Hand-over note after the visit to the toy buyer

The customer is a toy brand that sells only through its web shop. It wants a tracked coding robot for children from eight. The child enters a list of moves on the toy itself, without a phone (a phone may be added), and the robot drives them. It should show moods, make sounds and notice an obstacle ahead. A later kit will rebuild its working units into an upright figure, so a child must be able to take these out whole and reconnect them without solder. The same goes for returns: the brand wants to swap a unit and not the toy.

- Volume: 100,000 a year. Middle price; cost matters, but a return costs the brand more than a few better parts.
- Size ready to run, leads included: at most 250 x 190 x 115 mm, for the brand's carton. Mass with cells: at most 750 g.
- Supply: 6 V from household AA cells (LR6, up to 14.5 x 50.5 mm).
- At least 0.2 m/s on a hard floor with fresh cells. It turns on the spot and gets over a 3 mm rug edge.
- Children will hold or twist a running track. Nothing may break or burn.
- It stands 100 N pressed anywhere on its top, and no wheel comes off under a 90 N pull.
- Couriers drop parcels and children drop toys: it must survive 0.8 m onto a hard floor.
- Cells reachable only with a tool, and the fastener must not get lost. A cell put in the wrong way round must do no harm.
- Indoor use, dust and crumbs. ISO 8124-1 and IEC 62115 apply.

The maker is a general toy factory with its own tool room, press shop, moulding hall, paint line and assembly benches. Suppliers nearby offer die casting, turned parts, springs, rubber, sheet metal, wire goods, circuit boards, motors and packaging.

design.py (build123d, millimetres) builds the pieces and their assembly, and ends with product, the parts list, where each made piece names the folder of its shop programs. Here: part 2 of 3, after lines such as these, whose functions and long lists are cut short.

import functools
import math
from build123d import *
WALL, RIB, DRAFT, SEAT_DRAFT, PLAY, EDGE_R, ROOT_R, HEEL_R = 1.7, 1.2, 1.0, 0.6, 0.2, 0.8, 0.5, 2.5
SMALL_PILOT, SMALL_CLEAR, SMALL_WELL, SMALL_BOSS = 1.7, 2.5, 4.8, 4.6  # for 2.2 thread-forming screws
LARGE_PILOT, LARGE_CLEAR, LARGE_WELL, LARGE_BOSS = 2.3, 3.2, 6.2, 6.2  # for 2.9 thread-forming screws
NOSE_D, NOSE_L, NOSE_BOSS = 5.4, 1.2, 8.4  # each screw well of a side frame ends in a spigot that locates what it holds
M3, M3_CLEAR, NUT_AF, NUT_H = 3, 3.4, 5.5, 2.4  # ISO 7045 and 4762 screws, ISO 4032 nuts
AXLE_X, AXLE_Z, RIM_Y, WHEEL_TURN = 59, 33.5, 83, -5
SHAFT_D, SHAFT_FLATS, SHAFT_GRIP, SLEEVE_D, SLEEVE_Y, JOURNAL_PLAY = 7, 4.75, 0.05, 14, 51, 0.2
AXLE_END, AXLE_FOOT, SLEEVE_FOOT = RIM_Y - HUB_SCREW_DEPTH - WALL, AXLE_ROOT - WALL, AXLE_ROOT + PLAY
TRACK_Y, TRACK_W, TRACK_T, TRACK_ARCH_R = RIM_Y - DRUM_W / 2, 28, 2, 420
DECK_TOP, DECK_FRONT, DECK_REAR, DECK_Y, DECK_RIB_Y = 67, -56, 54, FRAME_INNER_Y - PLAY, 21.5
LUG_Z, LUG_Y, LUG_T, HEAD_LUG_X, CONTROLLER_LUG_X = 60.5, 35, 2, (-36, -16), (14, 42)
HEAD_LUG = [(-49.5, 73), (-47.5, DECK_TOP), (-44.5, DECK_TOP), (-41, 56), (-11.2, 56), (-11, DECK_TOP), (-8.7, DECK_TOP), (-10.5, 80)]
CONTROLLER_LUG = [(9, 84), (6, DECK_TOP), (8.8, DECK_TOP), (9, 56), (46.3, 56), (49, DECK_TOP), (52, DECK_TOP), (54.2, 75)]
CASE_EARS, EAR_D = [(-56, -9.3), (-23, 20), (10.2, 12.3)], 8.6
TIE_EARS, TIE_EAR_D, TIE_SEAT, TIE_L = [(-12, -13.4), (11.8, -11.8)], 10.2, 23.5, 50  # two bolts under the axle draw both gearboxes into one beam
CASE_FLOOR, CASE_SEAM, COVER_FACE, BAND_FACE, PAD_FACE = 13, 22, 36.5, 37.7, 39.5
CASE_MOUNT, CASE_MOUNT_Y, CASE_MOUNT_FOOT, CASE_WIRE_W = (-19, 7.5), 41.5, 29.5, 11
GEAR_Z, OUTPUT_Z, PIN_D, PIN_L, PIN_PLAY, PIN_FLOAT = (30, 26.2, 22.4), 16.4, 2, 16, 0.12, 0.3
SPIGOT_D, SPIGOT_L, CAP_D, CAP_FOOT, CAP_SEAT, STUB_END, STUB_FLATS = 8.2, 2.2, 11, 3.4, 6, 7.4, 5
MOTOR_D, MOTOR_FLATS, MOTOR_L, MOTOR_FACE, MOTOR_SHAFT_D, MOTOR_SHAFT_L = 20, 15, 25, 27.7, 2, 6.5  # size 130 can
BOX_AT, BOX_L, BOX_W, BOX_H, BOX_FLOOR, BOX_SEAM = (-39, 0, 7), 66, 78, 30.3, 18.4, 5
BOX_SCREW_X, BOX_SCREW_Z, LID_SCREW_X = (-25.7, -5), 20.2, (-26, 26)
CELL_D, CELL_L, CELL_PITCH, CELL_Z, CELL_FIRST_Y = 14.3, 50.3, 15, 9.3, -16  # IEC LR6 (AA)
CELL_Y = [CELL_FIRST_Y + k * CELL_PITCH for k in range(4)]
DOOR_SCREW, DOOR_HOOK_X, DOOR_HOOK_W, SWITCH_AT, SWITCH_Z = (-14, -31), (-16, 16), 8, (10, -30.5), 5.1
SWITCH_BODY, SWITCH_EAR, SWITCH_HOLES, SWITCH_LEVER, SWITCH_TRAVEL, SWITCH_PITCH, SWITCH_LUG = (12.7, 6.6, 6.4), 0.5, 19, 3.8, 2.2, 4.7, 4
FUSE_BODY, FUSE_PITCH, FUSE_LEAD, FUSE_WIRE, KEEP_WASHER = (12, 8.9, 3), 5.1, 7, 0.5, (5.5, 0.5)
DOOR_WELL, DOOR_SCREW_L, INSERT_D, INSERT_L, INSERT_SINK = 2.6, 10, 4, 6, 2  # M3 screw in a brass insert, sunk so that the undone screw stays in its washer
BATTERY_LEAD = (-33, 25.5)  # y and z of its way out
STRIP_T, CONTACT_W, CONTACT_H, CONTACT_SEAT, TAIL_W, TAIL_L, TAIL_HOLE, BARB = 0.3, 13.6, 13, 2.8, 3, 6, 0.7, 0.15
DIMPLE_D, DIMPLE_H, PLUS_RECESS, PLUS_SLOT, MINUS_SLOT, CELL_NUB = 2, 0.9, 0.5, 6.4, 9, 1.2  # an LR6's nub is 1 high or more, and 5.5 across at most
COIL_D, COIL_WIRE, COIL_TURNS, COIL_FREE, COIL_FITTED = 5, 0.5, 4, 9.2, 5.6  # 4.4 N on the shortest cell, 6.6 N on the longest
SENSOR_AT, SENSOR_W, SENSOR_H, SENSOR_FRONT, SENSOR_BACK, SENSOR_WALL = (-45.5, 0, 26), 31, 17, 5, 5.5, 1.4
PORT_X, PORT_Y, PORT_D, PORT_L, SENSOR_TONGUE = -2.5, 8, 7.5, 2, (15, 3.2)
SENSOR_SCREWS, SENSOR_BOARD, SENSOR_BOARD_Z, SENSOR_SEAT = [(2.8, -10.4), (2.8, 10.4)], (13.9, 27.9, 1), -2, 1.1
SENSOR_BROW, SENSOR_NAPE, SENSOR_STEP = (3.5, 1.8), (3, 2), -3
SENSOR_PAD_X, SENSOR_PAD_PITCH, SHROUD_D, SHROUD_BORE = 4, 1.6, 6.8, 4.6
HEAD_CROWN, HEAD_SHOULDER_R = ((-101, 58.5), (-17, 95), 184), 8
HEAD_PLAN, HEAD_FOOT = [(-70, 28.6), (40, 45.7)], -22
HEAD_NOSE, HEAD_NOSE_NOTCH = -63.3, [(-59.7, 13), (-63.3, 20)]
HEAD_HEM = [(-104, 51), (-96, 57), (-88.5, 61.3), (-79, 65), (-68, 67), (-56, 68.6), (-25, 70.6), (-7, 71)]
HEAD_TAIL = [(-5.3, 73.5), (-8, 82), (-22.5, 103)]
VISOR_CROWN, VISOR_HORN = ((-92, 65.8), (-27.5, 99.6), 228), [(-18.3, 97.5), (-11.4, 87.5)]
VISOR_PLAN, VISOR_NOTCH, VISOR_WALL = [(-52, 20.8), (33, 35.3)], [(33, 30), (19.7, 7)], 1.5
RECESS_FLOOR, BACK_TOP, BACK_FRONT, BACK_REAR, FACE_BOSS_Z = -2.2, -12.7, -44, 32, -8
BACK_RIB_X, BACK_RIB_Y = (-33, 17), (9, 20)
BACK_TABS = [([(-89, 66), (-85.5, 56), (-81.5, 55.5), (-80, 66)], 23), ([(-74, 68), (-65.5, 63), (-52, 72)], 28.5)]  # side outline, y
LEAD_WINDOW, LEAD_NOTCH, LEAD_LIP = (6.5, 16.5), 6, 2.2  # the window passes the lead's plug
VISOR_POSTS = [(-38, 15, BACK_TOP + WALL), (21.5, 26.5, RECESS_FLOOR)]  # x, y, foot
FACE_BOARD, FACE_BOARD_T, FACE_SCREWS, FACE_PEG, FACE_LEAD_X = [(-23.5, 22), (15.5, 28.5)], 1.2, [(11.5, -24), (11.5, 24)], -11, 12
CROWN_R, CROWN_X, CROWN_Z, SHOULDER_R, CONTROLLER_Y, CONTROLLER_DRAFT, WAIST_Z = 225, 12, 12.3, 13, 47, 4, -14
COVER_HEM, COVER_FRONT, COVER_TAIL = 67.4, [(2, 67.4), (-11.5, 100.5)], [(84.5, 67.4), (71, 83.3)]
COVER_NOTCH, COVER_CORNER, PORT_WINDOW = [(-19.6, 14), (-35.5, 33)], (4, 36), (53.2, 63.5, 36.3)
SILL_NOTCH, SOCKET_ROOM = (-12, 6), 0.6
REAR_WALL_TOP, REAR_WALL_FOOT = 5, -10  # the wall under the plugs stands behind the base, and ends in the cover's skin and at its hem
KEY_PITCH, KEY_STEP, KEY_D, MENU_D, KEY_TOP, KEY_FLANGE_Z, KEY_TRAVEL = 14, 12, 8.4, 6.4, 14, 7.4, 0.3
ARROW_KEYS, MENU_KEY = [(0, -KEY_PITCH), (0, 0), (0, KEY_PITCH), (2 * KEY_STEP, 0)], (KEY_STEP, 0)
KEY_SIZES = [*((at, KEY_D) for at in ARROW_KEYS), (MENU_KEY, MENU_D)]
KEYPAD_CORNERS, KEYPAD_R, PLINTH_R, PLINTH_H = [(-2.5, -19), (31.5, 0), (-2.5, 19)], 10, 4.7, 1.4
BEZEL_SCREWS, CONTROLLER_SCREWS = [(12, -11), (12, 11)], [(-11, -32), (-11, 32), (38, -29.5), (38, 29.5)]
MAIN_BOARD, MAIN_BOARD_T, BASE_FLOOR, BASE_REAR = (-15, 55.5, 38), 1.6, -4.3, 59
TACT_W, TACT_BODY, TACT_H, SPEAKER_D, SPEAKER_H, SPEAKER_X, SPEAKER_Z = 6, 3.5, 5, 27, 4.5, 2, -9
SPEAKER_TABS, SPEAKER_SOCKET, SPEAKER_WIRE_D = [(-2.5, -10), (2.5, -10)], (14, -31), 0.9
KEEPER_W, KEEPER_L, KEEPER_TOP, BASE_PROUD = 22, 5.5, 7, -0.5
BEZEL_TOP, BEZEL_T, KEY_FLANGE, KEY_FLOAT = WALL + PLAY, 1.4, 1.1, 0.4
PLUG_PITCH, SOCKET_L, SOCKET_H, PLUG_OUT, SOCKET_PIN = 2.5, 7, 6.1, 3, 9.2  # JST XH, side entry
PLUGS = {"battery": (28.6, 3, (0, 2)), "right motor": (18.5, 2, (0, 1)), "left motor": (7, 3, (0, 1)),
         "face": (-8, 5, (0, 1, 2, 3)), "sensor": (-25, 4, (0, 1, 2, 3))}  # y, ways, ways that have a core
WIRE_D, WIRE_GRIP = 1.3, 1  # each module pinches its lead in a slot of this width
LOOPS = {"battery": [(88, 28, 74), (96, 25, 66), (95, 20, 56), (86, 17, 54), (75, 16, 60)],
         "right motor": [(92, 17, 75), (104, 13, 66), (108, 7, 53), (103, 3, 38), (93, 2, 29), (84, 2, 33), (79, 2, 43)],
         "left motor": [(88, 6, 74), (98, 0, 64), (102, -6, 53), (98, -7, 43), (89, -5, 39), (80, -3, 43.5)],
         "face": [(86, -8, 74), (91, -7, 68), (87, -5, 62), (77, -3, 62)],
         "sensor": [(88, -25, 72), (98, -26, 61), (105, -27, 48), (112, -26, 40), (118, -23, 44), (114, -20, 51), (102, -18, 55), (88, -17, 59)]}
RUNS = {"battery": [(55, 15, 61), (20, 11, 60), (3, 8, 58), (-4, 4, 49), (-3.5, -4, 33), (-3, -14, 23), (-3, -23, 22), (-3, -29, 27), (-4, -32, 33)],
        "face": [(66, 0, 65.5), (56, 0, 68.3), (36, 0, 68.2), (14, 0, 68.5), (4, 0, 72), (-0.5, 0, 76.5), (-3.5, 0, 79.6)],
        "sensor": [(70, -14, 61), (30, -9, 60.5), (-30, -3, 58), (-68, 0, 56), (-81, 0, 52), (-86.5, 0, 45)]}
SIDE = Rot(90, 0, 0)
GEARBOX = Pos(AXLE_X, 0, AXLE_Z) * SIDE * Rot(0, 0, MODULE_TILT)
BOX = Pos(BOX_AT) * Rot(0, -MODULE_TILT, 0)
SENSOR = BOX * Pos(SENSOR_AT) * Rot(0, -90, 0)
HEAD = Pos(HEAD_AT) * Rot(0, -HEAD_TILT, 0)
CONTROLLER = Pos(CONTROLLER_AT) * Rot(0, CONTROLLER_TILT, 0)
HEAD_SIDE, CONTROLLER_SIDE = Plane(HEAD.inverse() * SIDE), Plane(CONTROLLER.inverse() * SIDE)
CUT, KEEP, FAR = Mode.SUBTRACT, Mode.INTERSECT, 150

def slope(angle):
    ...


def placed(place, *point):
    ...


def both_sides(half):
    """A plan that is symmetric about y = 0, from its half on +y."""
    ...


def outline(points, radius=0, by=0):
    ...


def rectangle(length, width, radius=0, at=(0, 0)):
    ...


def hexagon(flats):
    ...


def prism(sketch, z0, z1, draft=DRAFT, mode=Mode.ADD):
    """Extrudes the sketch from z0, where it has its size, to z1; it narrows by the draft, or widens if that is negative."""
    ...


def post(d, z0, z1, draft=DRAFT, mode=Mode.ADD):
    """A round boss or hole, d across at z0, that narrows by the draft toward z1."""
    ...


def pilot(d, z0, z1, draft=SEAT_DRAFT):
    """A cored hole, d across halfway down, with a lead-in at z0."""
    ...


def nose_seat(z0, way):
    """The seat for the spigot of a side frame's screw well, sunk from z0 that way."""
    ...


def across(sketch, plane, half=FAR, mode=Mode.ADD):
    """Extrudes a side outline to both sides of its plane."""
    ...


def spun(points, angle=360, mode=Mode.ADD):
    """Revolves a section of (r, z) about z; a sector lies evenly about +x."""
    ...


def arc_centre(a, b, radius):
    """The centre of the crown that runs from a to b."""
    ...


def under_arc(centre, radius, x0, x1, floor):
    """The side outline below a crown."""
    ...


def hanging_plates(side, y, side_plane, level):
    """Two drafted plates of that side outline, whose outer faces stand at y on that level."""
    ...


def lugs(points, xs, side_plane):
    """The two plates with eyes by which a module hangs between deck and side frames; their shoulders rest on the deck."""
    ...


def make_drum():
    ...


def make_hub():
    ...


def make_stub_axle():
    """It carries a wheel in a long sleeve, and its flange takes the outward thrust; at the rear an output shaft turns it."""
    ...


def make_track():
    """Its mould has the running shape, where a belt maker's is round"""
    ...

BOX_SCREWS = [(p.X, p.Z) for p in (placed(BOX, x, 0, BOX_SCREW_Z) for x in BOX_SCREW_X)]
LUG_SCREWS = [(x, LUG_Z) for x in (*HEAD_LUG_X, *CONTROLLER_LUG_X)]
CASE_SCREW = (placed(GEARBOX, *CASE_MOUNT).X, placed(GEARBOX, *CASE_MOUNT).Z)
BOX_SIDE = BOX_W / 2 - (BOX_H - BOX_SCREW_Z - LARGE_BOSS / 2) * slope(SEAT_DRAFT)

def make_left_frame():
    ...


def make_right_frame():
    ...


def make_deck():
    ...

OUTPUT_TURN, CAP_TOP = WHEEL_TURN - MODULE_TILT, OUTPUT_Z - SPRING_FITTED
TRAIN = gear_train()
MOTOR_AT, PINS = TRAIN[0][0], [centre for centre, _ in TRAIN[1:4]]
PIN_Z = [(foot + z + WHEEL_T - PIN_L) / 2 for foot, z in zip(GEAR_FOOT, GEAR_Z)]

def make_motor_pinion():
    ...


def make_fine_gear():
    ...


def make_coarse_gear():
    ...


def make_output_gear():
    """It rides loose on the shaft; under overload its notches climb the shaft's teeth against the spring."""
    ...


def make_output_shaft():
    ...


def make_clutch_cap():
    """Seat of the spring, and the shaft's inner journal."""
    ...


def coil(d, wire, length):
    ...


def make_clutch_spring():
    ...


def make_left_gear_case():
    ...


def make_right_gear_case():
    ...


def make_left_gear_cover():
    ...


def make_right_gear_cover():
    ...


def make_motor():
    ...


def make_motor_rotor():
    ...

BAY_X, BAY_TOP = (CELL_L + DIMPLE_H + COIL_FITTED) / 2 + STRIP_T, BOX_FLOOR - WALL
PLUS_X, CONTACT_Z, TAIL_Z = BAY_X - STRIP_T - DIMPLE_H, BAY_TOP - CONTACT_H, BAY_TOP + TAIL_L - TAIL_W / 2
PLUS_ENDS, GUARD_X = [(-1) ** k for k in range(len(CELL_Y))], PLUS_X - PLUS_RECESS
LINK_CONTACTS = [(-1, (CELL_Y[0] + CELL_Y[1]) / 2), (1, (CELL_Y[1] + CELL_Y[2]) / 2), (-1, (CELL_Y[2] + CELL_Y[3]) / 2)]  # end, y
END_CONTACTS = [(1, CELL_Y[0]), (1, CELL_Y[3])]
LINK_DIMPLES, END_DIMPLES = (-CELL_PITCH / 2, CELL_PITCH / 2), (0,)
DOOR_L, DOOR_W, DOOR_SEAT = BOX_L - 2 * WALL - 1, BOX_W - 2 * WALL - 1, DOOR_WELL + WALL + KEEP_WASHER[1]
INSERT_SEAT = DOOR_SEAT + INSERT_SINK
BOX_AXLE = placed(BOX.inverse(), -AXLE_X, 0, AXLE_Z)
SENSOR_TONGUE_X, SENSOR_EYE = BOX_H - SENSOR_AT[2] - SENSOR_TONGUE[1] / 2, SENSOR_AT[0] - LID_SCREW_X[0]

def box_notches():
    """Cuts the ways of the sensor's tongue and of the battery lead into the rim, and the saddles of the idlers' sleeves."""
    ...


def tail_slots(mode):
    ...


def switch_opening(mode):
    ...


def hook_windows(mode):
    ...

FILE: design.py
def make_battery_box():
    tongue_t, bay_y0 = SENSOR_TONGUE[1], CELL_Y[0] - CELL_PITCH / 2 - PLAY
    with BuildPart() as box:
        prism(rectangle(BOX_L, BOX_W, 3), BOX_H, BOX_SEAM, SEAT_DRAFT)
        prism(rectangle(BOX_L - 0.8, BOX_W - 0.8, 2.6), BOX_SEAM, 0, SEAT_DRAFT)
        fillet(box.edges().group_by(Axis.Z)[0], 0.6)
        prism(rectangle(BOX_L - 2 * WALL, BOX_W - 2 * WALL, 3 - WALL), BOX_H, BOX_FLOOR, SEAT_DRAFT, CUT)
        fillet(box.edges().filter_by(lambda e: abs(e.center().Z - BOX_FLOOR) < 0.01), ROOT_R)
        with BuildPart(mode=CUT):  # the bay for four AA cells
            prism(rectangle(DOOR_L + 2 * PLAY, DOOR_W + 2 * PLAY, 3 - WALL), 0, BAY_TOP, SEAT_DRAFT)
            prism(rectangle(BOX_L, 1.5, at=(0, bay_y0 - 0.75)), BAY_TOP, WALL, SEAT_DRAFT, CUT)
            for y in CELL_Y[1:]:
                prism(rectangle(30, RIB, at=(0, y - CELL_PITCH / 2)), BAY_TOP, BAY_TOP - 3.5, DRAFT, CUT)
            for end in (1, -1):  # a guard before the contacts: only a cell's nub reaches through it to a plus contact, and a reversed cell stays off
                with BuildPart(mode=CUT):
                    thick = BAY_X - STRIP_T - 0.1 - GUARD_X
                    prism(rectangle(thick, BOX_W / 2 - bay_y0 + 1, at=(end * (GUARD_X + thick / 2), (BOX_W / 2 + bay_y0 - 1) / 2)), BAY_TOP, CELL_Z - 4, SEAT_DRAFT)
                    for y, plus in zip(CELL_Y, PLUS_ENDS):
                        prism(rectangle(4, PLUS_SLOT if plus == end else MINUS_SLOT, at=(end * GUARD_X, y)), CELL_Z + 4, 0, -SEAT_DRAFT, CUT)
                for y in CELL_Y:  # a rib behind each contact
                    prism(rectangle(4, 1.4, at=(end * (BAY_X + 2), y)), BAY_TOP, WALL, SEAT_DRAFT, CUT)
            for end, y in [*((end, y + way * CELL_PITCH) for end, y in LINK_CONTACTS for way in (1, -1)), *((end, y + way * CELL_PITCH / 2) for end, y in END_CONTACTS for way in (1, -1))]:
                prism(rectangle(5, CELL_PITCH - CONTACT_W, at=(end * (GUARD_X + 2.7), y)), BAY_TOP, WALL, SEAT_DRAFT, CUT)  # the barbs bite into these walls
            with Locations(DOOR_SCREW):
                post(2 * INSERT_D, DOOR_SEAT, BAY_TOP, -SEAT_DRAFT, CUT)
            with Locations(*[(SWITCH_AT[0] + way * SWITCH_HOLES / 2, SWITCH_AT[1]) for way in (1, -1)]):
                post(SMALL_BOSS, SWITCH_Z + SWITCH_EAR, BAY_TOP, -SEAT_DRAFT, CUT)
        with Locations(DOOR_SCREW):
            post(INSERT_D + 2 * PLAY, DOOR_SEAT, INSERT_SEAT, DRAFT, CUT)
            post(INSERT_D, INSERT_SEAT, INSERT_SEAT + INSERT_L, 0, CUT)
            post(INSERT_D - 0.3, INSERT_SEAT + INSERT_L, BAY_TOP, SEAT_DRAFT, CUT)
        with Locations(*[(SWITCH_AT[0] + way * SWITCH_HOLES / 2, SWITCH_AT[1]) for way in (1, -1)]):
            pilot(SMALL_PILOT, SWITCH_Z + SWITCH_EAR, BAY_TOP)
        switch_opening(CUT)
        tail_slots(CUT)
        for way in (1, -1):  # bosses for the side frames' screws, and a rib under each idler's sleeve
            prism(rectangle(SLEEVE_D - 2, RIB + 0.2, at=(BOX_AXLE.X, way * (SLEEVE_FOOT + 2))), BOX_FLOOR, BOX_SCREW_Z + 2.5)
            for x in BOX_SCREW_X:
                for width, length in ((LARGE_BOSS, 12.5), (NOSE_BOSS, 1.8)):
                    top, side = BOX_SCREW_Z + width / 2 - 0.3, width / 2 + 1
                    with BuildPart():
                        prism(rectangle(width, length, at=(x, way * (BOX_W / 2 - 1 - length / 2))), BOX_FLOOR, top + 0.1)
                        across(outline([(x - side, BOX_FLOOR), (x + side, BOX_FLOOR), (x + side, top - 2.8), (x + side - 2.8, top), (x - side + 2.8, top), (x - side, top - 2.8)]), Plane.XZ, mode=KEEP)
                with Locations(Pos(x, 0, BOX_SCREW_Z) * Rot(-90 * way, 0, 0)):
                    nose_seat(BOX_SIDE + 0.05, -1)
                    pilot(LARGE_PILOT, BOX_SIDE + 0.05 - NOSE_L - PLAY, BOX_W / 2 - 12.3)
        for x, top in zip(LID_SCREW_X, (BOX_H - tongue_t, BOX_H)):
            with Locations((x, 0)):
                post(SMALL_BOSS, top, BOX_FLOOR, -SEAT_DRAFT)
                pilot(SMALL_PILOT, top, BOX_FLOOR)
        box_notches()
        hook_windows(CUT)
    return box.part


def make_battery_lid():
    with BuildPart() as lid:
        prism(rectangle(BOX_L, BOX_W, 3), 0, WALL, 3)
        fillet(lid.edges().group_by(Axis.Z)[-1], 0.8)
        for way in (1, -1):  # two lips locate it
            prism(rectangle(BOX_L / 2, RIB, at=(BOX_L / 4 - 6, way * (BOX_W / 2 - WALL - PLAY - RIB / 2))), 0, -2, 3)
            prism(rectangle(SLEEVE_D + 0.3, 2 * (BOX_W / 2 - AXLE_FOOT + 0.6), 1, (BOX_AXLE.X, way * BOX_W / 2)), 0, WALL, -3, CUT)  # the idler's sleeve fills it
        prism(rectangle(RIB, 3 * WIRE_D - PLAY, at=((BOX_L - WALL) / 2, BATTERY_LEAD[0])), 0, BATTERY_LEAD[1] + WIRE_GRIP / 2 - BOX_H, DRAFT)
        with Locations(*[(x, 0) for x in LID_SCREW_X]):
            post(SMALL_CLEAR, 0, WALL, 0, CUT)
    return lid.part


def make_battery_door():
    with BuildPart() as door:
        prism(rectangle(DOOR_L, DOOR_W, 3 - WALL), WALL, 0, 3)
        for x in DOOR_HOOK_X:
            prism(rectangle(DOOR_HOOK_W, 3.6, at=(x, DOOR_W / 2 - 0.2)), WALL, WALL + 1.3, 5)
        with Locations(DOOR_SCREW):
            post(LARGE_WELL + 3, WALL, DOOR_SEAT, 5)
            post(LARGE_WELL, 0, DOOR_WELL, DRAFT, CUT)
            post(M3_CLEAR, 0, DOOR_SEAT, 0, CUT)
            post(KEEP_WASHER[0] + PLAY, DOOR_SEAT - KEEP_WASHER[1], DOOR_SEAT, -3, CUT)
        prism(rectangle(12, 6.5, 1.5, SWITCH_AT), WALL, 0, -10, CUT)
    return door.part


def contact_flat(dimples, tail):
    """Corners of a contact's blank, with a barb on each edge; y runs from the door toward the bay's ceiling."""
    half = CONTACT_W / 2 + max(dimples)
    barb, edge = half + BARB, half - 0.2
    side = [(edge, 0), (edge, CONTACT_H - CONTACT_SEAT), (barb, CONTACT_H - CONTACT_SEAT), (barb, CONTACT_H - 0.6), (edge, CONTACT_H)]
    side += [(TAIL_W / 2, CONTACT_H), (TAIL_W / 2, CONTACT_H + TAIL_L)] * tail
    return [*side, *((-x, y) for x, y in reversed(side))]


def contact(dimples, tail):
    """A dimple meets a cell's nub, or centres the spring that meets its foot."""
    with BuildPart() as piece:
        prism(outline(contact_flat(dimples, tail)), 0, STRIP_T, 0)
        with Locations(*[(x, CELL_Z - CONTACT_Z) for x in dimples]):
            post(DIMPLE_D + 2 * DIMPLE_H, STRIP_T, STRIP_T + DIMPLE_H, 45)
            post(DIMPLE_D + 2 * DIMPLE_H, 0, DIMPLE_H, 45, CUT)
        if tail:
            with Locations((0, CONTACT_H + TAIL_L - TAIL_W / 2)):
                post(TAIL_HOLE, 0, STRIP_T, 0, CUT)
    return piece.part


def make_link_contact():
    return contact(LINK_DIMPLES, tail=False)


def make_end_contact():
    return contact(END_DIMPLES, tail=True)


def make_cell_spring():
    return coil(COIL_D, COIL_WIRE, COIL_FITTED)


def make_cell():
    with BuildPart() as cell:
        post(CELL_D, 0, CELL_L - CELL_NUB, 0)
        chamfer(cell.edges().filter_by(GeomType.CIRCLE), 0.4)
        post(5.1, CELL_L - CELL_NUB, CELL_L, 0)
    return cell.part


def make_power_switch():
    length, width, height = SWITCH_BODY
    with BuildPart() as switch:
        prism(rectangle(SWITCH_HOLES + 4.6, width, 1), 0, SWITCH_EAR, 0)
        prism(rectangle(length, width), SWITCH_EAR, height, 0)
        with GridLocations(SWITCH_PITCH, 0, 3, 1):
            prism(rectangle(0.8, 2), height, height + SWITCH_LUG, 0)
        with GridLocations(SWITCH_HOLES, 0, 2, 1):
            post(SMALL_CLEAR - 0.1, 0, SWITCH_EAR, 0, CUT)
        prism(rectangle(SWITCH_LEVER + SWITCH_TRAVEL, SWITCH_LEVER + 0.1), 0, SWITCH_EAR, 0, CUT)
        prism(rectangle(7.2 + SWITCH_TRAVEL, 4.9), SWITCH_EAR, 2.6, 0, CUT)
    return switch.part


def make_power_slider():
    with BuildPart() as slider:
        prism(rectangle(7, 4.8), SWITCH_EAR + 0.05, 2.55, 0)
        prism(rectangle(SWITCH_LEVER, SWITCH_LEVER), SWITCH_EAR + 0.05, -SWITCH_Z, 0)
    return slider.part


def make_fuse():
    """Radial resettable fuse; one lead is bent down along the plus contact's tail."""
    length, width, thickness = FUSE_BODY
    with BuildPart() as fuse:
        prism(rectangle(length, width, 3, (-FUSE_LEAD - length / 2, -FUSE_PITCH / 2)), -thickness / 2, thickness / 2, 0)
        with BuildLine() as bent:
            FilletPolyline((-FUSE_LEAD - 2, 0, 0), (0, 0, 0), (0, 0, 1 - TAIL_L), radius=FUSE_WIRE)
        with BuildSketch(Plane.YZ.offset(-FUSE_LEAD - 2)):
            Circle(FUSE_WIRE / 2)
        sweep(path=bent.line)
        with Locations(Pos(0, -FUSE_PITCH) * Rot(0, 90, 0)):
            post(FUSE_WIRE, -FUSE_LEAD - 2, -3, 0)
    return fuse.part


def make_keep_washer():
    d, thickness = KEEP_WASHER
    with BuildPart() as washer:
        post(d, 0, thickness, 0)
        post(M3, 0, thickness, 0, CUT)
    return washer.part


def make_insert():
    with BuildPart() as insert:
        post(INSERT_D, 0, -INSERT_L, 0)
        post(M3, 0, -INSERT_L, 0, CUT)
    return insert.part


def ribbon_notch(way, mode):
    prism(rectangle(2 * SENSOR_WALL + 1, 4 * WIRE_D + 0.8, at=(SENSOR_H / 2, 0)), 0, way * WIRE_GRIP / 2, 5, mode)


def sensor_half(depth, bevel):
    """A cup from the seam to that depth, with a bevel along its top and half of the ribbon's notch."""
    way, top, (down, back) = math.copysign(1, depth), SENSOR_H / 2, bevel
    corner = [(top - down, depth), (top, depth - way * back), (top, depth)]
    with BuildPart() as half:
        prism(rectangle(SENSOR_H, SENSOR_W, 1.8), 0, depth)
        prism(rectangle(SENSOR_H - 2 * SENSOR_WALL, SENSOR_W - 2 * SENSOR_WALL, 0.5), 0, depth - way * SENSOR_WALL, DRAFT, CUT)
        across(outline([(x - 1.1, z - way) for x, z in corner]), Plane.XZ, SENSOR_W / 2 - 1)
        across(outline(corner), Plane.XZ, mode=CUT)
        ribbon_notch(way, CUT)
    return half.part


def make_sensor_front():
    board, ceiling = SENSOR_BOARD_Z + SENSOR_BOARD[2], SENSOR_FRONT - SENSOR_WALL
    with BuildPart() as front:
        add(sensor_half(SENSOR_FRONT, SENSOR_BROW))
        with Locations((PORT_X, -PORT_Y)):  # a shroud down to the board keeps the emitter's light from the receiver
            post(SHROUD_D, board, ceiling, -DRAFT)
            tie = Vector(SENSOR_SCREWS[0]) - Vector(PORT_X, -PORT_Y)
            with Locations(Plane((0, 0), x_dir=tie, z_dir=(0, 0, 1))):
                prism(rectangle(tie.length, 2.4, at=(tie.length / 2, 0)), board + PLAY, ceiling, -DRAFT)
            post(SHROUD_BORE, board, ceiling, DRAFT, CUT)
        with Locations((PORT_X, -PORT_Y), (PORT_X, PORT_Y)):
            post(PORT_D, SENSOR_FRONT, SENSOR_FRONT + PORT_L, 15)
            post(3.2, SENSOR_FRONT + PORT_L, 0, -3, CUT)
        with GridLocations(SENSOR_H - 2 * SENSOR_WALL - 1.8, SENSOR_W - 2 * SENSOR_WALL - 1.8, 2, 2):  # four posts enter the corners of the back
            prism(rectangle(2.2, 2.2, 0.5), 0, ceiling, -DRAFT)
            prism(rectangle(1.6, 1.6, 0.5), 0, board + PLAY, 5)
        for way in (1, -1):
            prism(rectangle(6, 1.2, at=(0, way * SENSOR_W / 2)), SENSOR_FRONT, 1.5, 3, CUT)
        with Locations(*SENSOR_SCREWS):
            post(SMALL_BOSS - 0.2, board, SENSOR_FRONT - SENSOR_WALL, -DRAFT)
            pilot(SMALL_PILOT, board, SENSOR_FRONT - 1)
    return front.part


def make_sensor_back():
    tongue_w, tongue_t = SENSOR_TONGUE
    with BuildPart() as back:
        add(sensor_half(-SENSOR_BACK, SENSOR_NAPE))
        with BuildPart(mode=CUT):  # its rear is set back by a fine step
            prism(rectangle(2 * SENSOR_H, 2 * SENSOR_W), SENSOR_STEP, -SENSOR_BACK, 0)
            prism(rectangle(SENSOR_H - 0.6, SENSOR_W - 0.6, 1.5), SENSOR_STEP, -SENSOR_BACK, DRAFT, CUT)
        thick = tongue_t - 0.06 + 2 * (SENSOR_AT[0] + BOX_L / 2 + SENSOR_BACK) * -slope(SEAT_DRAFT)
        prism(rectangle(thick, tongue_w, at=(SENSOR_TONGUE_X, 0)), -SENSOR_BACK, SENSOR_EYE - 3.5, SEAT_DRAFT)
        with Locations(Pos(0, 0, SENSOR_EYE) * Rot(0, 90, 0)):
            post(SMALL_CLEAR, 0, SENSOR_H, 0, CUT)
        with Locations(*SENSOR_SCREWS):
            post(SMALL_WELL + 2.4, SENSOR_WALL - SENSOR_BACK, SENSOR_BOARD_Z)
            post(SMALL_WELL, -SENSOR_BACK, SENSOR_BOARD_Z - SENSOR_SEAT, DRAFT, CUT)
            post(SMALL_CLEAR, -SENSOR_BACK, 0, 0, CUT)
    return back.part


def make_sensor_board():
    height, width, thickness = SENSOR_BOARD
    with BuildPart() as board:
        prism(rectangle(height, width, 1), 0, thickness, 0)
        with Locations(*SENSOR_SCREWS):
            post(SMALL_CLEAR, 0, thickness, 0, CUT)
    return board.part


# ---- Head


def under_crown(crown, depth):
    """What lies that far or more below a crown of the head."""
    centre = arc_centre(*crown)
    return under_arc((centre.X, centre.Y), crown[2] - depth, -108, 8, 20)


@functools.cache
def head_body(wall):
    """The shell's outside, or what lies that far within; open downward."""
    nose = [(HEAD_NOSE_NOTCH[0][0], HEAD_NOSE_NOTCH[0][1]), HEAD_NOSE_NOTCH[1], (HEAD_NOSE, FAR / 2), (FAR / 2, FAR / 2)]
    with BuildPart() as body:
        prism(outline(both_sides(HEAD_PLAN), 0, wall - 10 * slope(2)), HEAD_FOOT - 10, 20, 2)
        across(under_crown(HEAD_CROWN, wall), HEAD_SIDE, mode=KEEP)
        crown = body.faces().filter_by(GeomType.CYLINDER)[0]
        fillet(crown.edges().sort_by(Axis.Y)[::3], HEAD_SHOULDER_R - wall)
        prism(outline(both_sides(nose), 4, wall - 10 * slope(5)), HEAD_FOOT - 10, 10, 5, KEEP)
        (x0, z0), (x1, z1), (x2, z2) = HEAD_TAIL
        across(outline([(-FAR, 20), (x0 + (x0 - x1) * (z0 - 20) / (z1 - z0), 20), (x1, z1), (x2, z2), (-FAR, z2)], 0, wall), HEAD_SIDE, mode=KEEP)
        if not wall:
            crown = body.faces().filter_by(GeomType.CYLINDER).sort_by(SortBy.AREA)[-1]
            fillet(crown.edges().sort_by(Axis.X)[-1], EDGE_R)
    return body.part


def below_hem():
    with BuildSketch() as sketch:
        with BuildLine():
            Spline(*HEAD_HEM)
            Polyline(HEAD_HEM[-1], (HEAD_TAIL[0][0] + 1.7, HEAD_TAIL[0][1] + 2.5), (FAR, HEAD_TAIL[0][1] + 2.5), (FAR, 0), (-FAR, 0), (-FAR, HEAD_HEM[0][1]), HEAD_HEM[0])
        make_face()
        fillet(sketch.vertices().sort_by_distance(HEAD_HEM[-1])[0], HEEL_R)
    return sketch.sketch


def visor_plan(by):
    return outline(both_sides([*VISOR_PLAN, *VISOR_NOTCH]), 0, by)


@functools.cache
def under_recess(depth):
    """What lies that far or more below the floor of the visor's recess."""
    with BuildPart() as body:
        prism(rectangle(2 * FAR, FAR), RECESS_FLOOR - depth, -60, 0)
        across(under_crown(HEAD_CROWN, WALL + depth), HEAD_SIDE, mode=KEEP)
    return body.part


def recess(wall):
    """The visor's recess, grown by the wall."""
    with BuildPart() as body:
        prism(visor_plan(-PLAY / 2 - wall), -16, 12, -SEAT_DRAFT)
        add(under_recess(wall), mode=CUT)
        x, y, foot = VISOR_POSTS[0]
        with Locations((x, -y), (x, y)):
            post(SMALL_BOSS + 2 * (PLAY + wall), foot - wall, 0, -DRAFT)
    return body.part


def head_half_width(x):
    """At 40 under the face board."""
    (x0, y0), (x1, y1) = HEAD_PLAN
    return y0 + (y1 - y0) * (x - x0) / (x1 - x0) + (HEAD_FOOT + 40) * slope(2)


def head_arch():
    """The plan of the opening under the rear wall."""
    return outline(both_sides([(x, head_half_width(x) - WALL - 0.1) for x in (20, 45)]))


def lead_notch(mode):
    """The lead lies in this notch of the rear wall, and the back's lip pinches it."""
    prism(rectangle(8, LEAD_NOTCH, at=(BACK_REAR + 1, 0)), BACK_TOP, BACK_TOP + WIRE_GRIP, 5, mode)


def make_head_shell():
    posts = [(x, way * y) for x, y, _ in VISOR_POSTS for way in (1, -1)]
    with BuildPart() as shell:
        add(head_body(0))
        with BuildPart(mode=CUT):
            add(head_body(WALL))
            add(recess(WALL), mode=CUT)
            with Locations(*FACE_SCREWS):
                post(SMALL_BOSS, RECESS_FLOOR, FACE_BOSS_Z, DRAFT, CUT)
        prism(head_arch(), -40, BACK_TOP, 2, CUT)
        across(below_hem(), HEAD_SIDE, mode=CUT)
        add(recess(0), mode=CUT)
        with Locations(*FACE_SCREWS):
            post(SMALL_BOSS, RECESS_FLOOR, -FACE_BOARD_T)
            pilot(SMALL_PILOT, -FACE_BOARD_T, FACE_BOSS_Z)
        with Locations((FACE_PEG, 0)):
            post(SMALL_BOSS - 1, RECESS_FLOOR, -FACE_BOARD_T)
            post(2, -FACE_BOARD_T, 0.8, 3)
        with Locations(*posts):
            post(SMALL_CLEAR, BACK_TOP, RECESS_FLOOR, 0, CUT)
        prism(rectangle(*LEAD_WINDOW, 1, (FACE_LEAD_X, 0)), RECESS_FLOOR, RECESS_FLOOR - WALL, 3, CUT)
        lead_notch(CUT)
    return shell.part


@functools.cache
def visor_body(wall):
    """The visor's outside, or what lies that far within; open downward."""
    (x0, z0), (x1, z1), (x2, z2) = VISOR_CROWN[1], *VISOR_HORN
    bevel = [(x - 0.2, y) for x, y in VISOR_NOTCH]
    with BuildPart() as body:
        prism(visor_plan(wall - 0.25), -20, 14, DRAFT)
        across(under_crown(VISOR_CROWN, wall), HEAD_SIDE, mode=KEEP)
        across(outline([(-FAR, 20), (x2 + 2 * (x2 - x1), 20), (x2 + 2 * (x2 - x1), z2 + 2 * (z2 - z1)), (x1, z1), (x0 + 9 * (x0 - x1), z0 + 9 * (z0 - z1)), (-FAR, z0 + 9 * (z0 - z1))], 0, wall), HEAD_SIDE, mode=KEEP)
        prism(outline(both_sides([(2 * bevel[0][0] - bevel[1][0], 2 * bevel[0][1] - bevel[1][1]), bevel[1]]), 0, 0.4 - 1.15 * wall), 4, 12, -28, CUT)
        if not wall:
            fillet([e for e in body.edges() if abs(e.center().Y) > VISOR_PLAN[0][1] and e.center().Z > -12 and abs(e.tangent_at().Y) < 0.25 and e.length > 8], EDGE_R)
    return body.part


def make_visor():
    with BuildPart() as visor:
        add(visor_body(0))
        add(visor_body(VISOR_WALL), mode=CUT)
        add(under_recess(0), mode=CUT)
        for x, y, foot in VISOR_POSTS:
            with BuildPart():
                with Locations((x, -y), (x, y)):
                    post(SMALL_BOSS - 0.2, foot, 12, -SEAT_DRAFT)
                add(visor_body(VISOR_WALL / 2), mode=KEEP)
            with Locations((x, -y), (x, y)):
                pilot(SMALL_PILOT + 0.05, foot, foot + (6.7 if foot < RECESS_FLOOR else 8))
    return visor.part


def make_head_back():
    under, gap = BACK_TOP - WALL, WALL + PLAY + 28 * slope(2)
    (front_x, front_y, _), (rear_x, rear_y, _) = VISOR_POSTS
    with BuildPart() as back:
        plan = outline(both_sides([(BACK_FRONT, head_half_width(BACK_FRONT) - gap - 1.5), (BACK_FRONT + 12, head_half_width(BACK_FRONT + 12) - gap), (BACK_REAR, head_half_width(BACK_REAR) - gap)]), 2)
        prism(plan, under, BACK_TOP, 3)
        prism(rectangle(2 * LEAD_LIP, LEAD_NOTCH + 4, 1, (BACK_REAR, 0)), under, BACK_TOP, 3)
        with BuildPart():
            add(lugs(HEAD_LUG, HEAD_LUG_X, HEAD_SIDE))
            for side, y in BACK_TABS:
                add(hanging_plates(outline(side, 1.5), y, HEAD_SIDE, under))
            split(bisect_by=Plane.XY.offset(under), keep=Keep.BOTTOM)
        with Locations((front_x, -front_y), (front_x, front_y)):
            post(SMALL_WELL + 3.2, under, under - 4.5, 3)
            post(SMALL_WELL, under, under - 4.5, -DRAFT, CUT)
            post(SMALL_CLEAR, under, BACK_TOP, 0, CUT)
        with Locations((rear_x, -rear_y), (rear_x, rear_y)):
            post(SMALL_WELL + 3.2, BACK_TOP, RECESS_FLOOR - WALL)
            post(SMALL_WELL, RECESS_FLOOR - 2 * WALL, under, -DRAFT, CUT)
            post(SMALL_CLEAR, under, RECESS_FLOOR, 0, CUT)
        with BuildPart():  # ribs carry a push on the nose
            with Locations(*[(sum(BACK_RIB_X) / 2, way * y) for y in BACK_RIB_Y for way in (1, -1)]):
                prism(rectangle(BACK_RIB_X[1] - BACK_RIB_X[0], RIB), BACK_TOP, 0, SEAT_DRAFT)
            add(under_recess(WALL + PLAY), mode=KEEP)
    return back.part


def make_face_board():
    with BuildPart() as board:
        prism(outline(both_sides(FACE_BOARD), 1), 0, FACE_BOARD_T, 0)
        with Locations(*FACE_SCREWS):
            post(SMALL_CLEAR, 0, FACE_BOARD_T, 0, CUT)
        with Locations((FACE_PEG, 0)):
            post(2.2, 0, FACE_BOARD_T, 0, CUT)
    return board.part


# ---- Controller


def crown(x, depth=0):
    return CROWN_Z - CROWN_R + math.sqrt((CROWN_R - depth) ** 2 - (x - CROWN_X) ** 2)


def below_crown(depth, floor=-40):
    return under_arc((CROWN_X, CROWN_Z - CROWN_R), CROWN_R - depth, -45, 85, floor)


@functools.cache
def controller_body(wall):
    """The cover's outside, or what lies that far within; open in front and below."""
    (x0, z0), (x1, z1) = COVER_TAIL
    lean, (sweep, flat) = Vector(x1 - x0, z1 - z0), COVER_CORNER
    tail = both_sides([(-FAR, 60), (x0 - sweep * (60 - flat) / (CONTROLLER_Y - flat), 60), (x0, flat)])
    with BuildPart() as body:
        prism(rectangle(124, 2 * (CONTROLLER_Y - wall + 20 * slope(CONTROLLER_DRAFT)), at=(20, 0)), WAIST_Z - 20, 20, CONTROLLER_DRAFT)
        across(below_crown(wall), Plane.XZ, mode=KEEP)
        top = body.faces().filter_by(GeomType.CYLINDER)[0]
        fillet(top.edges().sort_by(Axis.Y)[::3], SHOULDER_R - wall)
        start = CONTROLLER.inverse() * Pos(-3 * lean.X - wall * lean.length / lean.Y, 0, z0 - 3 * lean.Y)
        way = CONTROLLER_SIDE.from_local_coords(lean) - CONTROLLER_SIDE.origin
        add(Solid.extrude(outline(tail, 3).face().moved(start), way * 7), mode=KEEP)
        if not wall:
            top = body.faces().filter_by(GeomType.CYLINDER).sort_by(SortBy.AREA)[-1]
            fillet(top.edges().sort_by(Axis.X)[-1], 1.5 * EDGE_R)
    return body.part


def outside_hem(back=0):
    """The side outline of what lies below the hem, or before the slanted front moved back."""
    (x0, z0), (x1, z1) = COVER_FRONT
    return outline([(FAR, COVER_HEM), (FAR, 0), (-FAR, 0), (-FAR, 2 * z1 - z0), (2 * x1 - x0 + back, 2 * z1 - z0), (x0 + back, z0)], HEEL_R)


def notch_plan(by=0):
    return outline(both_sides([*COVER_NOTCH, (-60, COVER_NOTCH[1][1])]), 0, -by)


def keypad(radius):
    return outline(KEYPAD_CORNERS, radius, -radius)


def port_window(mode):
    """The opening for the plugs; its floor is a ledge, level with the board."""
    x0, _, y = PORT_WINDOW
    prism(rectangle(20, 2 * y, 1, (x0 + 10, 0)), 10, 0, 3, mode)

def sill_notch(mode):
    """The way of the leads through the sill behind the ledge."""
    prism(rectangle(10, SILL_NOTCH[1] - SILL_NOTCH[0], 1, (PORT_WINDOW[1] + 5, sum(SILL_NOTCH) / 2)), 0, -15, -3, mode)


def rear_wall():
    """The section of the wall and its ledge, which run from side to side under the plugs and carry the sill."""
    front, back, lean = BASE_REAR, BASE_REAR + WALL + 0.2, (REAR_WALL_TOP - REAR_WALL_FOOT) * slope(DRAFT)
    return outline([(front, REAR_WALL_TOP), (front + lean, REAR_WALL_FOOT), (back - lean, REAR_WALL_FOOT), (back, -WALL), (FAR, -WALL), (FAR, REAR_WALL_TOP)], ROOT_R)


def socket_width(ways):
    return (ways - 1) * PLUG_PITCH + 4.9


def make_controller_cover():
    with BuildPart() as cover:
        add(controller_body(0))
        across(outside_hem(), CONTROLLER_SIDE, mode=CUT)
        prism(notch_plan(), 0, 15, -3, CUT)
        prism(keypad(KEYPAD_R - 0.6), 6, 15, -8, CUT)
        top = cover.faces().filter_by(GeomType.CYLINDER).sort_by(SortBy.AREA)[-1]
        fillet(top.inner_wires().edges(), EDGE_R)
        with BuildPart(mode=CUT):
            add(controller_body(WALL))
            across(rear_wall(), Plane.XZ, mode=CUT)
            with BuildPart(mode=CUT):  # walls round the sockets, and a lip up to the board's edge, keep crumbs out
                x0, x1, half = PORT_WINDOW[0] - 1, BASE_REAR + WALL / 2, PORT_WINDOW[2] + RIB
                prism(rectangle(x1 - x0, 2 * half, at=((x0 + x1) / 2, 0)), -WALL, 12, -SEAT_DRAFT)
                prism(rectangle(40, FAR, at=(MAIN_BOARD[1] + 2 * PLAY - 20, 0)), -2 * WALL, PLAY, 0, CUT)  # room for the board
        port_window(CUT)
        for y, ways, _ in PLUGS.values():  # a notch for each socket
            prism(rectangle(SOCKET_L, socket_width(ways) + 2 * PLAY, at=(PORT_WINDOW[0], y)), SOCKET_H + SOCKET_ROOM, 0, -SEAT_DRAFT, CUT)
        sill_notch(CUT)
        for x, y in CONTROLLER_SCREWS:
            with Locations((x, y)):
                post(SMALL_BOSS, 0, crown(x, WALL / 2), -SEAT_DRAFT)
                pilot(SMALL_PILOT + 0.05, 0, crown(x, WALL + 0.2))
    return cover.part


def make_controller_base():
    lining, under = WALL + PLAY, BASE_FLOOR - WALL
    front = COVER_NOTCH[0][0] + PLAY
    with BuildPart() as base:
        add(controller_body(lining))
        across(outside_hem(BASE_PROUD), CONTROLLER_SIDE, mode=CUT)
        prism(notch_plan(PLAY), under, 15, -DRAFT, CUT)
        with BuildPart(mode=CUT):  # the room of the board, behind the front wall
            prism(rectangle(FAR, FAR, at=(20, 0)), BASE_FLOOR, 20, 0)
            across(outside_hem(WALL), CONTROLLER_SIDE, mode=CUT)
            prism(notch_plan(PLAY + WALL + 0.5), under - 1, 20, DRAFT, CUT)
        with BuildPart(mode=CUT):  # the room between the skirts
            add(controller_body(lining + WALL - 0.3))
            split(bisect_by=Plane.XY.offset(under), keep=Keep.BOTTOM)
        prism(rectangle(40, FAR, at=(BASE_REAR + 20, 0)), -30, 0, -DRAFT, CUT)
        with BuildPart():  # keeper for the sensor's tongue in the upright build
            prism(rectangle(KEEPER_L + 1, KEEPER_W, 1, (front - KEEPER_L / 2 + 0.5, 0)), under, KEEPER_TOP)
            prism(rectangle(KEEPER_L - 2, KEEPER_W - 3.6, at=(front - KEEPER_L / 2 + 0.9, 0)), under, KEEPER_TOP, -SEAT_DRAFT, CUT)
        with BuildPart():
            add(lugs(CONTROLLER_LUG, CONTROLLER_LUG_X, CONTROLLER_SIDE))
            split(bisect_by=Plane.XY.offset(under), keep=Keep.BOTTOM)
        with Locations((SPEAKER_X, 0)):  # well and sound slots for the speaker
            post(SPEAKER_D + 2 * WALL + 0.4, under, SPEAKER_Z - WALL)
            post(SPEAKER_D + PLAY, SPEAKER_Z, BASE_FLOOR, -DRAFT, CUT)
            for k in range(-2, 3):
                prism(rectangle(1.8, 20 - 3 * abs(k), 0.6, (4 * k, 0)), SPEAKER_Z - WALL, SPEAKER_Z, 3, CUT)
        with Locations(*CONTROLLER_SCREWS):
            post(SMALL_WELL + 2.8, BASE_FLOOR, -MAIN_BOARD_T)
            post(SMALL_WELL - 0.2, under, -MAIN_BOARD_T - WALL, DRAFT, CUT)
            post(SMALL_CLEAR, under, 0, 0, CUT)
        for x, length in ((MAIN_BOARD[1] - 2, 64), (KEY_STEP + 8, 16)):  # ribs under plugs and keys
            prism(rectangle(RIB + 0.3, length, 0.5, (x, 0)), BASE_FLOOR, -MAIN_BOARD_T)
    return base.part


def make_bezel():
    with BuildPart() as bezel:
        prism(keypad(KEYPAD_R + 1.8), 0, 15)
        across(below_crown(BEZEL_TOP), Plane.XZ, mode=KEEP)
        with BuildPart():  # the plinth, notched in the middle of each side
            prism(keypad(PLINTH_R + 1), 6, 14, 10)
            for a, b in zip(KEYPAD_CORNERS, KEYPAD_CORNERS[1:] + KEYPAD_CORNERS[:1]):
                with Locations(Pos((Vector(a) + Vector(b)) / 2) * Rot(0, 0, math.degrees(math.atan2(b[1] - a[1], b[0] - a[0])) - 90)):
                    prism(outline(both_sides([(PLINTH_R - 1.2, 2.5), (PLINTH_R + 3, 7)])), 6, 14, -10, CUT)
            across(below_crown(BEZEL_TOP - PLINTH_H), Plane.XZ, mode=KEEP)
        across(below_crown(BEZEL_TOP + BEZEL_T), Plane.XZ, mode=CUT)
        with BuildPart():  # sleeves and screw posts
            for at, d in KEY_SIZES:
                with Locations(at):
                    post(d + 2.8, KEY_FLANGE_Z, 14, -DRAFT)
            with Locations(*BEZEL_SCREWS):
                post(SMALL_BOSS, 0, 14, -SEAT_DRAFT)
            across(below_crown(BEZEL_TOP + BEZEL_T / 2), Plane.XZ, mode=KEEP)
        for at, d in KEY_SIZES:
            with Locations(at):
                post(d + 2 * PLAY, KEY_FLANGE_Z, 14, SEAT_DRAFT, CUT)
                prism(rectangle(1.5, 3.6, at=(0, d / 2)), KEY_FLANGE_Z, KEY_FLANGE_Z + 1.5, DRAFT, CUT)
        with Locations(*BEZEL_SCREWS):
            pilot(SMALL_PILOT, 0, crown(KEY_STEP, BEZEL_TOP + BEZEL_T))
    return bezel.part


def key(d):
    """It rests on its switch, with its flange clear of the bezel."""
    flange = KEY_FLANGE_Z - KEY_FLOAT
    with BuildPart() as cap:
        post(d + 0.1, flange, KEY_TOP, SEAT_DRAFT)
        fillet(cap.edges().group_by(Axis.Z)[-1], 1.3)
        post(d + 2 * KEY_FLANGE, flange - KEY_FLANGE, flange)
        prism(rectangle(RIB - 0.1, 1.6, at=(0, d / 2 + 0.1)), flange, flange + 1.4)  # keeps it from turning
        post(d - 2.2, flange - KEY_FLANGE, KEY_TOP - 1.4, DRAFT, CUT)
        post(2, TACT_H, KEY_TOP - 1, -SEAT_DRAFT)
    return cap.part


def make_arrow_key():
    return key(KEY_D)


def make_menu_key():
    return key(MENU_D)


def make_main_board():
    x0, x1, half = MAIN_BOARD
    with BuildPart() as board:
        prism(rectangle(x1 - x0, 2 * half, 2, ((x0 + x1) / 2, 0)), 0, MAIN_BOARD_T, 0)
        with Locations(*CONTROLLER_SCREWS, *BEZEL_SCREWS):
            post(SMALL_CLEAR, 0, MAIN_BOARD_T, 0, CUT)
    return board.part


def make_tact_switch():
    with BuildPart() as switch:
        prism(rectangle(TACT_W, TACT_W, 0.4), 0, TACT_BODY, 0)
        post(4.6, TACT_BODY - 0.5, TACT_BODY - 1.3 - KEY_TRAVEL, 0, CUT)
        post(3.6, TACT_BODY, TACT_BODY - 0.5, 0, CUT)
    return switch.part


def make_tact_plunger():
    with BuildPart() as plunger:
        post(4.5, TACT_BODY - 1.3, TACT_BODY - 0.5, 0)
        post(3.5, TACT_BODY - 0.5, TACT_H, 0)
    return plunger.part


def make_speaker():
    with BuildPart() as speaker:
        spun([(0, 1.2), (SPEAKER_D / 2 - 1.5, 0.6), (SPEAKER_D / 2 - 1.5, 0), (SPEAKER_D / 2, 0), (SPEAKER_D / 2, 2), (7, 2.8), (7, SPEAKER_H), (0, SPEAKER_H)])
        with Locations(*SPEAKER_TABS):
            post(2, 2, 3, 0)
    return speaker.part


def make_socket(ways):
    """JST XH side-entry socket: its mouth at x = 0, a keyway in its roof."""
    width = socket_width(ways)
    with BuildPart() as socket:
        prism(rectangle(SOCKET_L, width, at=(-SOCKET_L / 2, 0)), 0, SOCKET_H, 0)
        prism(rectangle(5, width - 1.6, at=(-2.5, 0)), 0.9, SOCKET_H - 0.9, 0, CUT)
        prism(rectangle(4, 1.4, at=(-2, 0)), SOCKET_H - 1, SOCKET_H, 0, CUT)
        with Locations((-SOCKET_PIN, 0)), GridLocations(0, PLUG_PITCH, 1, ways):
            prism(rectangle(0.64, 0.64), 0, 3.6, 0)
            prism(rectangle(SOCKET_PIN - SOCKET_L, 0.64, at=((SOCKET_PIN - SOCKET_L) / 2, 0)), 2.96, 3.6, 0)
    return socket.part


def make_plug(ways):
    """JST XH plug with its key and grip."""
    width = (ways - 1) * PLUG_PITCH + 3.3
    with BuildPart() as plug:
        prism(rectangle(5 + PLUG_OUT, width + 0.02, at=((PLUG_OUT - 5) / 2, 0)), 0.9, SOCKET_H - 0.9, 0)
        prism(rectangle(1, width + 1.5, at=(PLUG_OUT - 0.5, 0)), 0.9, SOCKET_H - 0.2, 0)
        prism(rectangle(5.5, 1.2, at=(-0.75, 0)), SOCKET_H - 0.9, SOCKET_H - 0.3, 0)
        with Locations((PLUG_OUT, 0)), GridLocations(0, PLUG_PITCH, 1, ways):
            prism(rectangle(4, 1.9), 1.9, 4.3, 0, CUT)
    return plug.part


def make_screw(d, length):
    """Pan-head thread-forming screw with a cross recess."""
    head, height = 1.9 * d, 0.83 * d
    with BuildPart() as screw:
        spun([(0, -length), (0.1 * d, -length), (d / 2, 0.8 * d - length), (d / 2, 0), (head / 2, 0), (head / 2, 0.58 * height), (head / 3, height), (0, height)])
        with PolarLocations(0, 2, angular_range=180):
            prism(rectangle(d, 0.25 * d), height, 0.4 * height, 0, CUT)
    return screw.part


def m3_shank(length):
    return [(0, -length), (M3 / 2 - 0.35, -length), (M3 / 2, 0.35 - length), (M3 / 2, 0)]


def make_door_screw():
    """ISO 7045 M3."""
    with BuildPart() as screw:
        spun([*m3_shank(DOOR_SCREW_L), (2.8, 0), (2.8, 1.1), (1.6, 2.4), (0, 2.4)])
        with PolarLocations(0, 2, angular_range=180):
            prism(rectangle(M3, 0.75), 2.4, 1, 0, CUT)
    return screw.part


def make_tie_bolt():
    """ISO 4762 M3."""
    with BuildPart() as bolt:
        spun([*m3_shank(TIE_L), (2.75, 0), (2.75, 2.7), (2.5, M3), (0, M3)])
        prism(hexagon(2.5), M3, 1.4, 0, CUT)
    return bolt.part


def make_nut():
    """ISO 4032 M3."""
    with BuildPart() as nut:
        prism(hexagon(NUT_AF), 0, NUT_H, 0)
        post(M3, 0, NUT_H, 0, CUT)
    return nut.part


def make_gear_pin():
    with BuildPart() as pin:
        post(PIN_D, 0, PIN_L, 0)
        chamfer(pin.edges().filter_by(GeomType.CIRCLE), 0.2)
    return pin.part


# ---- Assembly

LEFT, RIGHT = 1, -1
SIDES = {"left": LEFT, "right": RIGHT}
WHEELS = [(way, x) for way in (LEFT, RIGHT) for x in (AXLE_X, -AXLE_X)]
KEYS = [*ARROW_KEYS, MENU_KEY]
KEY_NAMES = ["right key", "back key", "left key", "forward key", "menu key"]
UPSIDE_DOWN = Rot(180, 0, 0)
SWITCH, FUSE = BOX * Pos(*SWITCH_AT, SWITCH_Z), BOX * Pos(BAY_X - STRIP_T - FUSE_WIRE / 2, CELL_Y[0], BAY_TOP + TAIL_L)
SPEAKER_PLUG = CONTROLLER * Pos(SPEAKER_SOCKET)
RED, WHITE = "#d0202c plastic", "white plastic"


def outward(frame, way, at, z=0, turn=0):
    """A place on the left or the right side, with its z pointing outward."""
    return frame * Pos(at) * (Rot(0, 0, 0) if way == LEFT else UPSIDE_DOWN) * Pos(0, 0, z) * Rot(0, 0, way * turn)


def contact_place(end, y):
    return BOX * Plane((end * BAY_X, y, CONTACT_Z), x_dir=(0, -end, 0), z_dir=(-end, 0, 0)).location


def cell_place(y, plus):
    """On the foot of a cell, with z toward its nub."""
    return BOX * Pos(0, y, CELL_Z) * Rot(0, 90 * plus, 0) * Pos(0, 0, PLUS_X - CELL_L)


def socket_place(name):
    return CONTROLLER * Pos(MAIN_BOARD[1], PLUGS[name][0], 0)


def headings(points):
    steps = [(b - a).normalized() for a, b in zip(points, points[1:])]
    return [(a + b).normalized() for a, b in zip(steps[:1] + steps, steps + steps[-1:])]


def wire(finish, points, d=WIRE_D):
    return {"d": d, "finish": finish, "through": [["chassis", p, way] for p, way in zip(points, headings(points))]}


def lead(plug, ends):
    """Red and white cores side by side from a plug through its loop and run, each to its own end."""
    _, ways, used = PLUGS[plug]
    path, beside, offsets = [Vector(p) for p in LOOPS[plug] + RUNS.get(plug, [])], Vector(0, 1, 0), []
    for way in headings(path):
        beside += Vector(0, 1, 0)
        beside = (beside - way * beside.dot(way)).normalized()
        offsets.append(beside * WIRE_D)
    cores = []
    for k, (way, end) in enumerate(zip(used, ends)):
        start = [placed(socket_place(plug), x, (way - (ways - 1) / 2) * PLUG_PITCH, SOCKET_H / 2) for x in (PLUG_OUT - 2, PLUG_OUT + 1)]
        cores.append(wire((RED, WHITE)[k % 2], [*start, *(p + o * (k - (len(ends) - 1) / 2) for p, o in zip(path, offsets)), *end]))
    return cores


if __name__ == "__main__":
    drum, hub, stub_axle, track = make_drum(), make_hub(), make_stub_axle(), make_track()
    motor, rotor, pinion, gear_pin = make_motor(), make_motor_rotor(), make_motor_pinion(), make_gear_pin()
    fine_gear, coarse_gear, output_gear, output_shaft = make_fine_gear(), make_coarse_gear(), make_output_gear(), make_output_shaft()
    clutch_spring, clutch_cap = make_clutch_spring(), make_clutch_cap()
    link_contact, end_contact, cell = make_link_contact(), make_end_contact(), make_cell()
    cell_spring, tie_bolt, nut = make_cell_spring(), make_tie_bolt(), make_nut()
    arrow_key, tact_switch, tact_plunger = make_arrow_key(), make_tact_switch(), make_tact_plunger()
    short_screw, long_screw, large_screw, frame_screw = make_screw(2.2, 6.5), make_screw(2.2, 9.5), make_screw(2.9, 9.5), make_screw(2.9, 13)
    two_way_socket, two_way_plug, three_way_socket, three_way_plug = make_socket(2), make_plug(2), make_socket(3), make_plug(3)
    sides = SIDES.values()
    assembly = Compound(children=[
        SIDE * make_left_frame(),  # Left frame-1
        SIDE * make_right_frame(),  # Right frame-1
        Pos(0, 0, DECK_TOP) * make_deck(),  # Deck-1
        *[outward(SIDE, way, at, LUG_Y + WALL) * frame_screw for way in sides for at in LUG_SCREWS],  # Frame screw
        *[outward(SIDE, way, at, BOX_SIDE + WALL) * frame_screw for way in sides for at in BOX_SCREWS],  # Frame screw
        *[outward(SIDE, way, CASE_SCREW, CASE_MOUNT_Y + WALL) * frame_screw for way in sides],  # Frame screw
        *[outward(SIDE, way, (x, AXLE_Z), RIM_Y, WHEEL_TURN) * drum for way, x in WHEELS],  # Drum
        *[outward(SIDE, way, (x, AXLE_Z), RIM_Y, WHEEL_TURN) * hub for way, x in WHEELS],  # Hub
        *[outward(SIDE, way, (x, AXLE_Z), AXLE_END + WALL) * large_screw for way, x in WHEELS],  # Hub screw
        *[outward(SIDE, way, (x, AXLE_Z), 0, WHEEL_TURN) * stub_axle for way, x in WHEELS],  # Stub axle
        *[Pos(0, -way * TRACK_Y, AXLE_Z) * SIDE * track for way in sides],  # Track
        GEARBOX * make_left_gear_case(),  # Left gear case-1
        GEARBOX * make_right_gear_case(),  # Right gear case-1
        GEARBOX * make_left_gear_cover(),  # Left gear cover-1
        GEARBOX * make_right_gear_cover(),  # Right gear cover-1
        *[outward(GEARBOX, way, at, CASE_SEAM + 1 + WALL) * long_screw for way in sides for at in CASE_EARS],  # Case screw
        *[outward(GEARBOX, LEFT, at, TIE_SEAT) * tie_bolt for at in TIE_EARS],  # Tie bolt
        *[outward(GEARBOX, RIGHT, at, TIE_SEAT) * nut for at in TIE_EARS],  # Tie nut
        *[outward(GEARBOX, way, MOTOR_AT, MOTOR_FACE) * motor for way in sides],  # Motor
        *[outward(GEARBOX, way, MOTOR_AT, MOTOR_FACE) * rotor for way in sides],  # Motor rotor
        *[outward(GEARBOX, way, MOTOR_AT, GEAR_Z[0] - 0.4, TRAIN[0][1]) * pinion for way in sides],  # Motor pinion
        *[outward(GEARBOX, way, at, z) * gear_pin for way in sides for at, z in zip(PINS, PIN_Z)],  # Gear pin
        *[outward(GEARBOX, way, PINS[k], GEAR_Z[k], TRAIN[k + 1][1]) * fine_gear for way in sides for k in (0, 1)],  # Fine gear
        *[outward(GEARBOX, way, PINS[2], GEAR_Z[2], TRAIN[3][1]) * coarse_gear for way in sides],  # Coarse gear
        *[outward(GEARBOX, way, (0, 0), 0, OUTPUT_TURN) * output_gear for way in sides],  # Output gear
        *[outward(GEARBOX, way, (0, 0), 0, OUTPUT_TURN) * output_shaft for way in sides],  # Output shaft
        *[outward(GEARBOX, way, (0, 0), CAP_TOP) * clutch_spring for way in sides],  # Clutch spring
        *[outward(GEARBOX, way, (0, 0), 0, OUTPUT_TURN) * clutch_cap for way in sides],  # Clutch cap
        *[outward(GEARBOX, way, (0, 0), CAP_SEAT) * UPSIDE_DOWN * large_screw for way in sides],  # Clutch screw
        BOX * make_battery_box(),  # Battery box-1
        BOX * Pos(0, 0, BOX_H) * make_battery_lid(),  # Battery lid-1
        BOX * make_battery_door(),  # Battery door-1
        *[BOX * Pos(x, 0, BOX_H + WALL) * long_screw for x in LID_SCREW_X],  # Lid screw
        BOX * Pos(*DOOR_SCREW, DOOR_WELL) * UPSIDE_DOWN * make_door_screw(),  # Door screw-1
        BOX * Pos(*DOOR_SCREW, INSERT_SEAT) * UPSIDE_DOWN * make_insert(),  # Door insert-1
        BOX * Pos(*DOOR_SCREW, DOOR_SEAT - KEEP_WASHER[1]) * make_keep_washer(),  # Retaining washer-1
        FUSE * make_fuse(),  # Fuse-1
        *[contact_place(*at) * link_contact for at in LINK_CONTACTS],  # Link contact
        *[contact_place(*at) * end_contact for at in END_CONTACTS],  # End contact
        *[cell_place(*at) * Pos(0, 0, -COIL_FITTED) * cell_spring for at in zip(CELL_Y, PLUS_ENDS)],  # Cell spring
        *[cell_place(*at) * cell for at in zip(CELL_Y, PLUS_ENDS)],  # Cell
        SWITCH * make_power_switch(),  # Power switch-1
        SWITCH * Pos(-SWITCH_TRAVEL / 2, 0, 0) * make_power_slider(),  # Power slider-1
        *[SWITCH * Pos(way * SWITCH_HOLES / 2, 0, 0) * UPSIDE_DOWN * short_screw for way in sides],  # Switch screw
        SENSOR * make_sensor_front(),  # Sensor front-1
        SENSOR * make_sensor_back(),  # Sensor back-1
        SENSOR * Pos(0, 0, SENSOR_BOARD_Z) * make_sensor_board(),  # Sensor board-1
        *[SENSOR * Pos(*at, SENSOR_BOARD_Z - SENSOR_SEAT) * UPSIDE_DOWN * short_screw for at in SENSOR_SCREWS],  # Sensor screw
        HEAD * make_head_shell(),  # Head shell-1
        HEAD * make_visor(),  # Visor-1
        HEAD * make_head_back(),  # Head back-1
        HEAD * Pos(0, 0, -FACE_BOARD_T) * make_face_board(),  # Face board-1
        *[HEAD * Pos(at) * short_screw for at in FACE_SCREWS],  # Face screw
        *[HEAD * Pos(x, way * y, foot - 2 * WALL) * UPSIDE_DOWN * long_screw for x, y, foot in VISOR_POSTS for way in sides],  # Head screw
        CONTROLLER * make_controller_cover(),  # Controller cover-1
        CONTROLLER * make_controller_base(),  # Controller base-1
        CONTROLLER * make_bezel(),  # Bezel-1
        CONTROLLER * Pos(0, 0, -MAIN_BOARD_T) * make_main_board(),  # Main board-1
        *[CONTROLLER * Pos(at) * arrow_key for at in ARROW_KEYS],  # Arrow key
        CONTROLLER * Pos(MENU_KEY) * make_menu_key(),  # Menu key-1
        *[CONTROLLER * Pos(at) * tact_switch for at in KEYS],  # Tact switch
        *[CONTROLLER * Pos(at) * tact_plunger for at in KEYS],  # Tact plunger
        CONTROLLER * Pos(SPEAKER_X, 0, SPEAKER_Z) * make_speaker(),  # Speaker-1
        *[CONTROLLER * Pos(*at, -MAIN_BOARD_T) * UPSIDE_DOWN * short_screw for at in BEZEL_SCREWS],  # Bezel screw
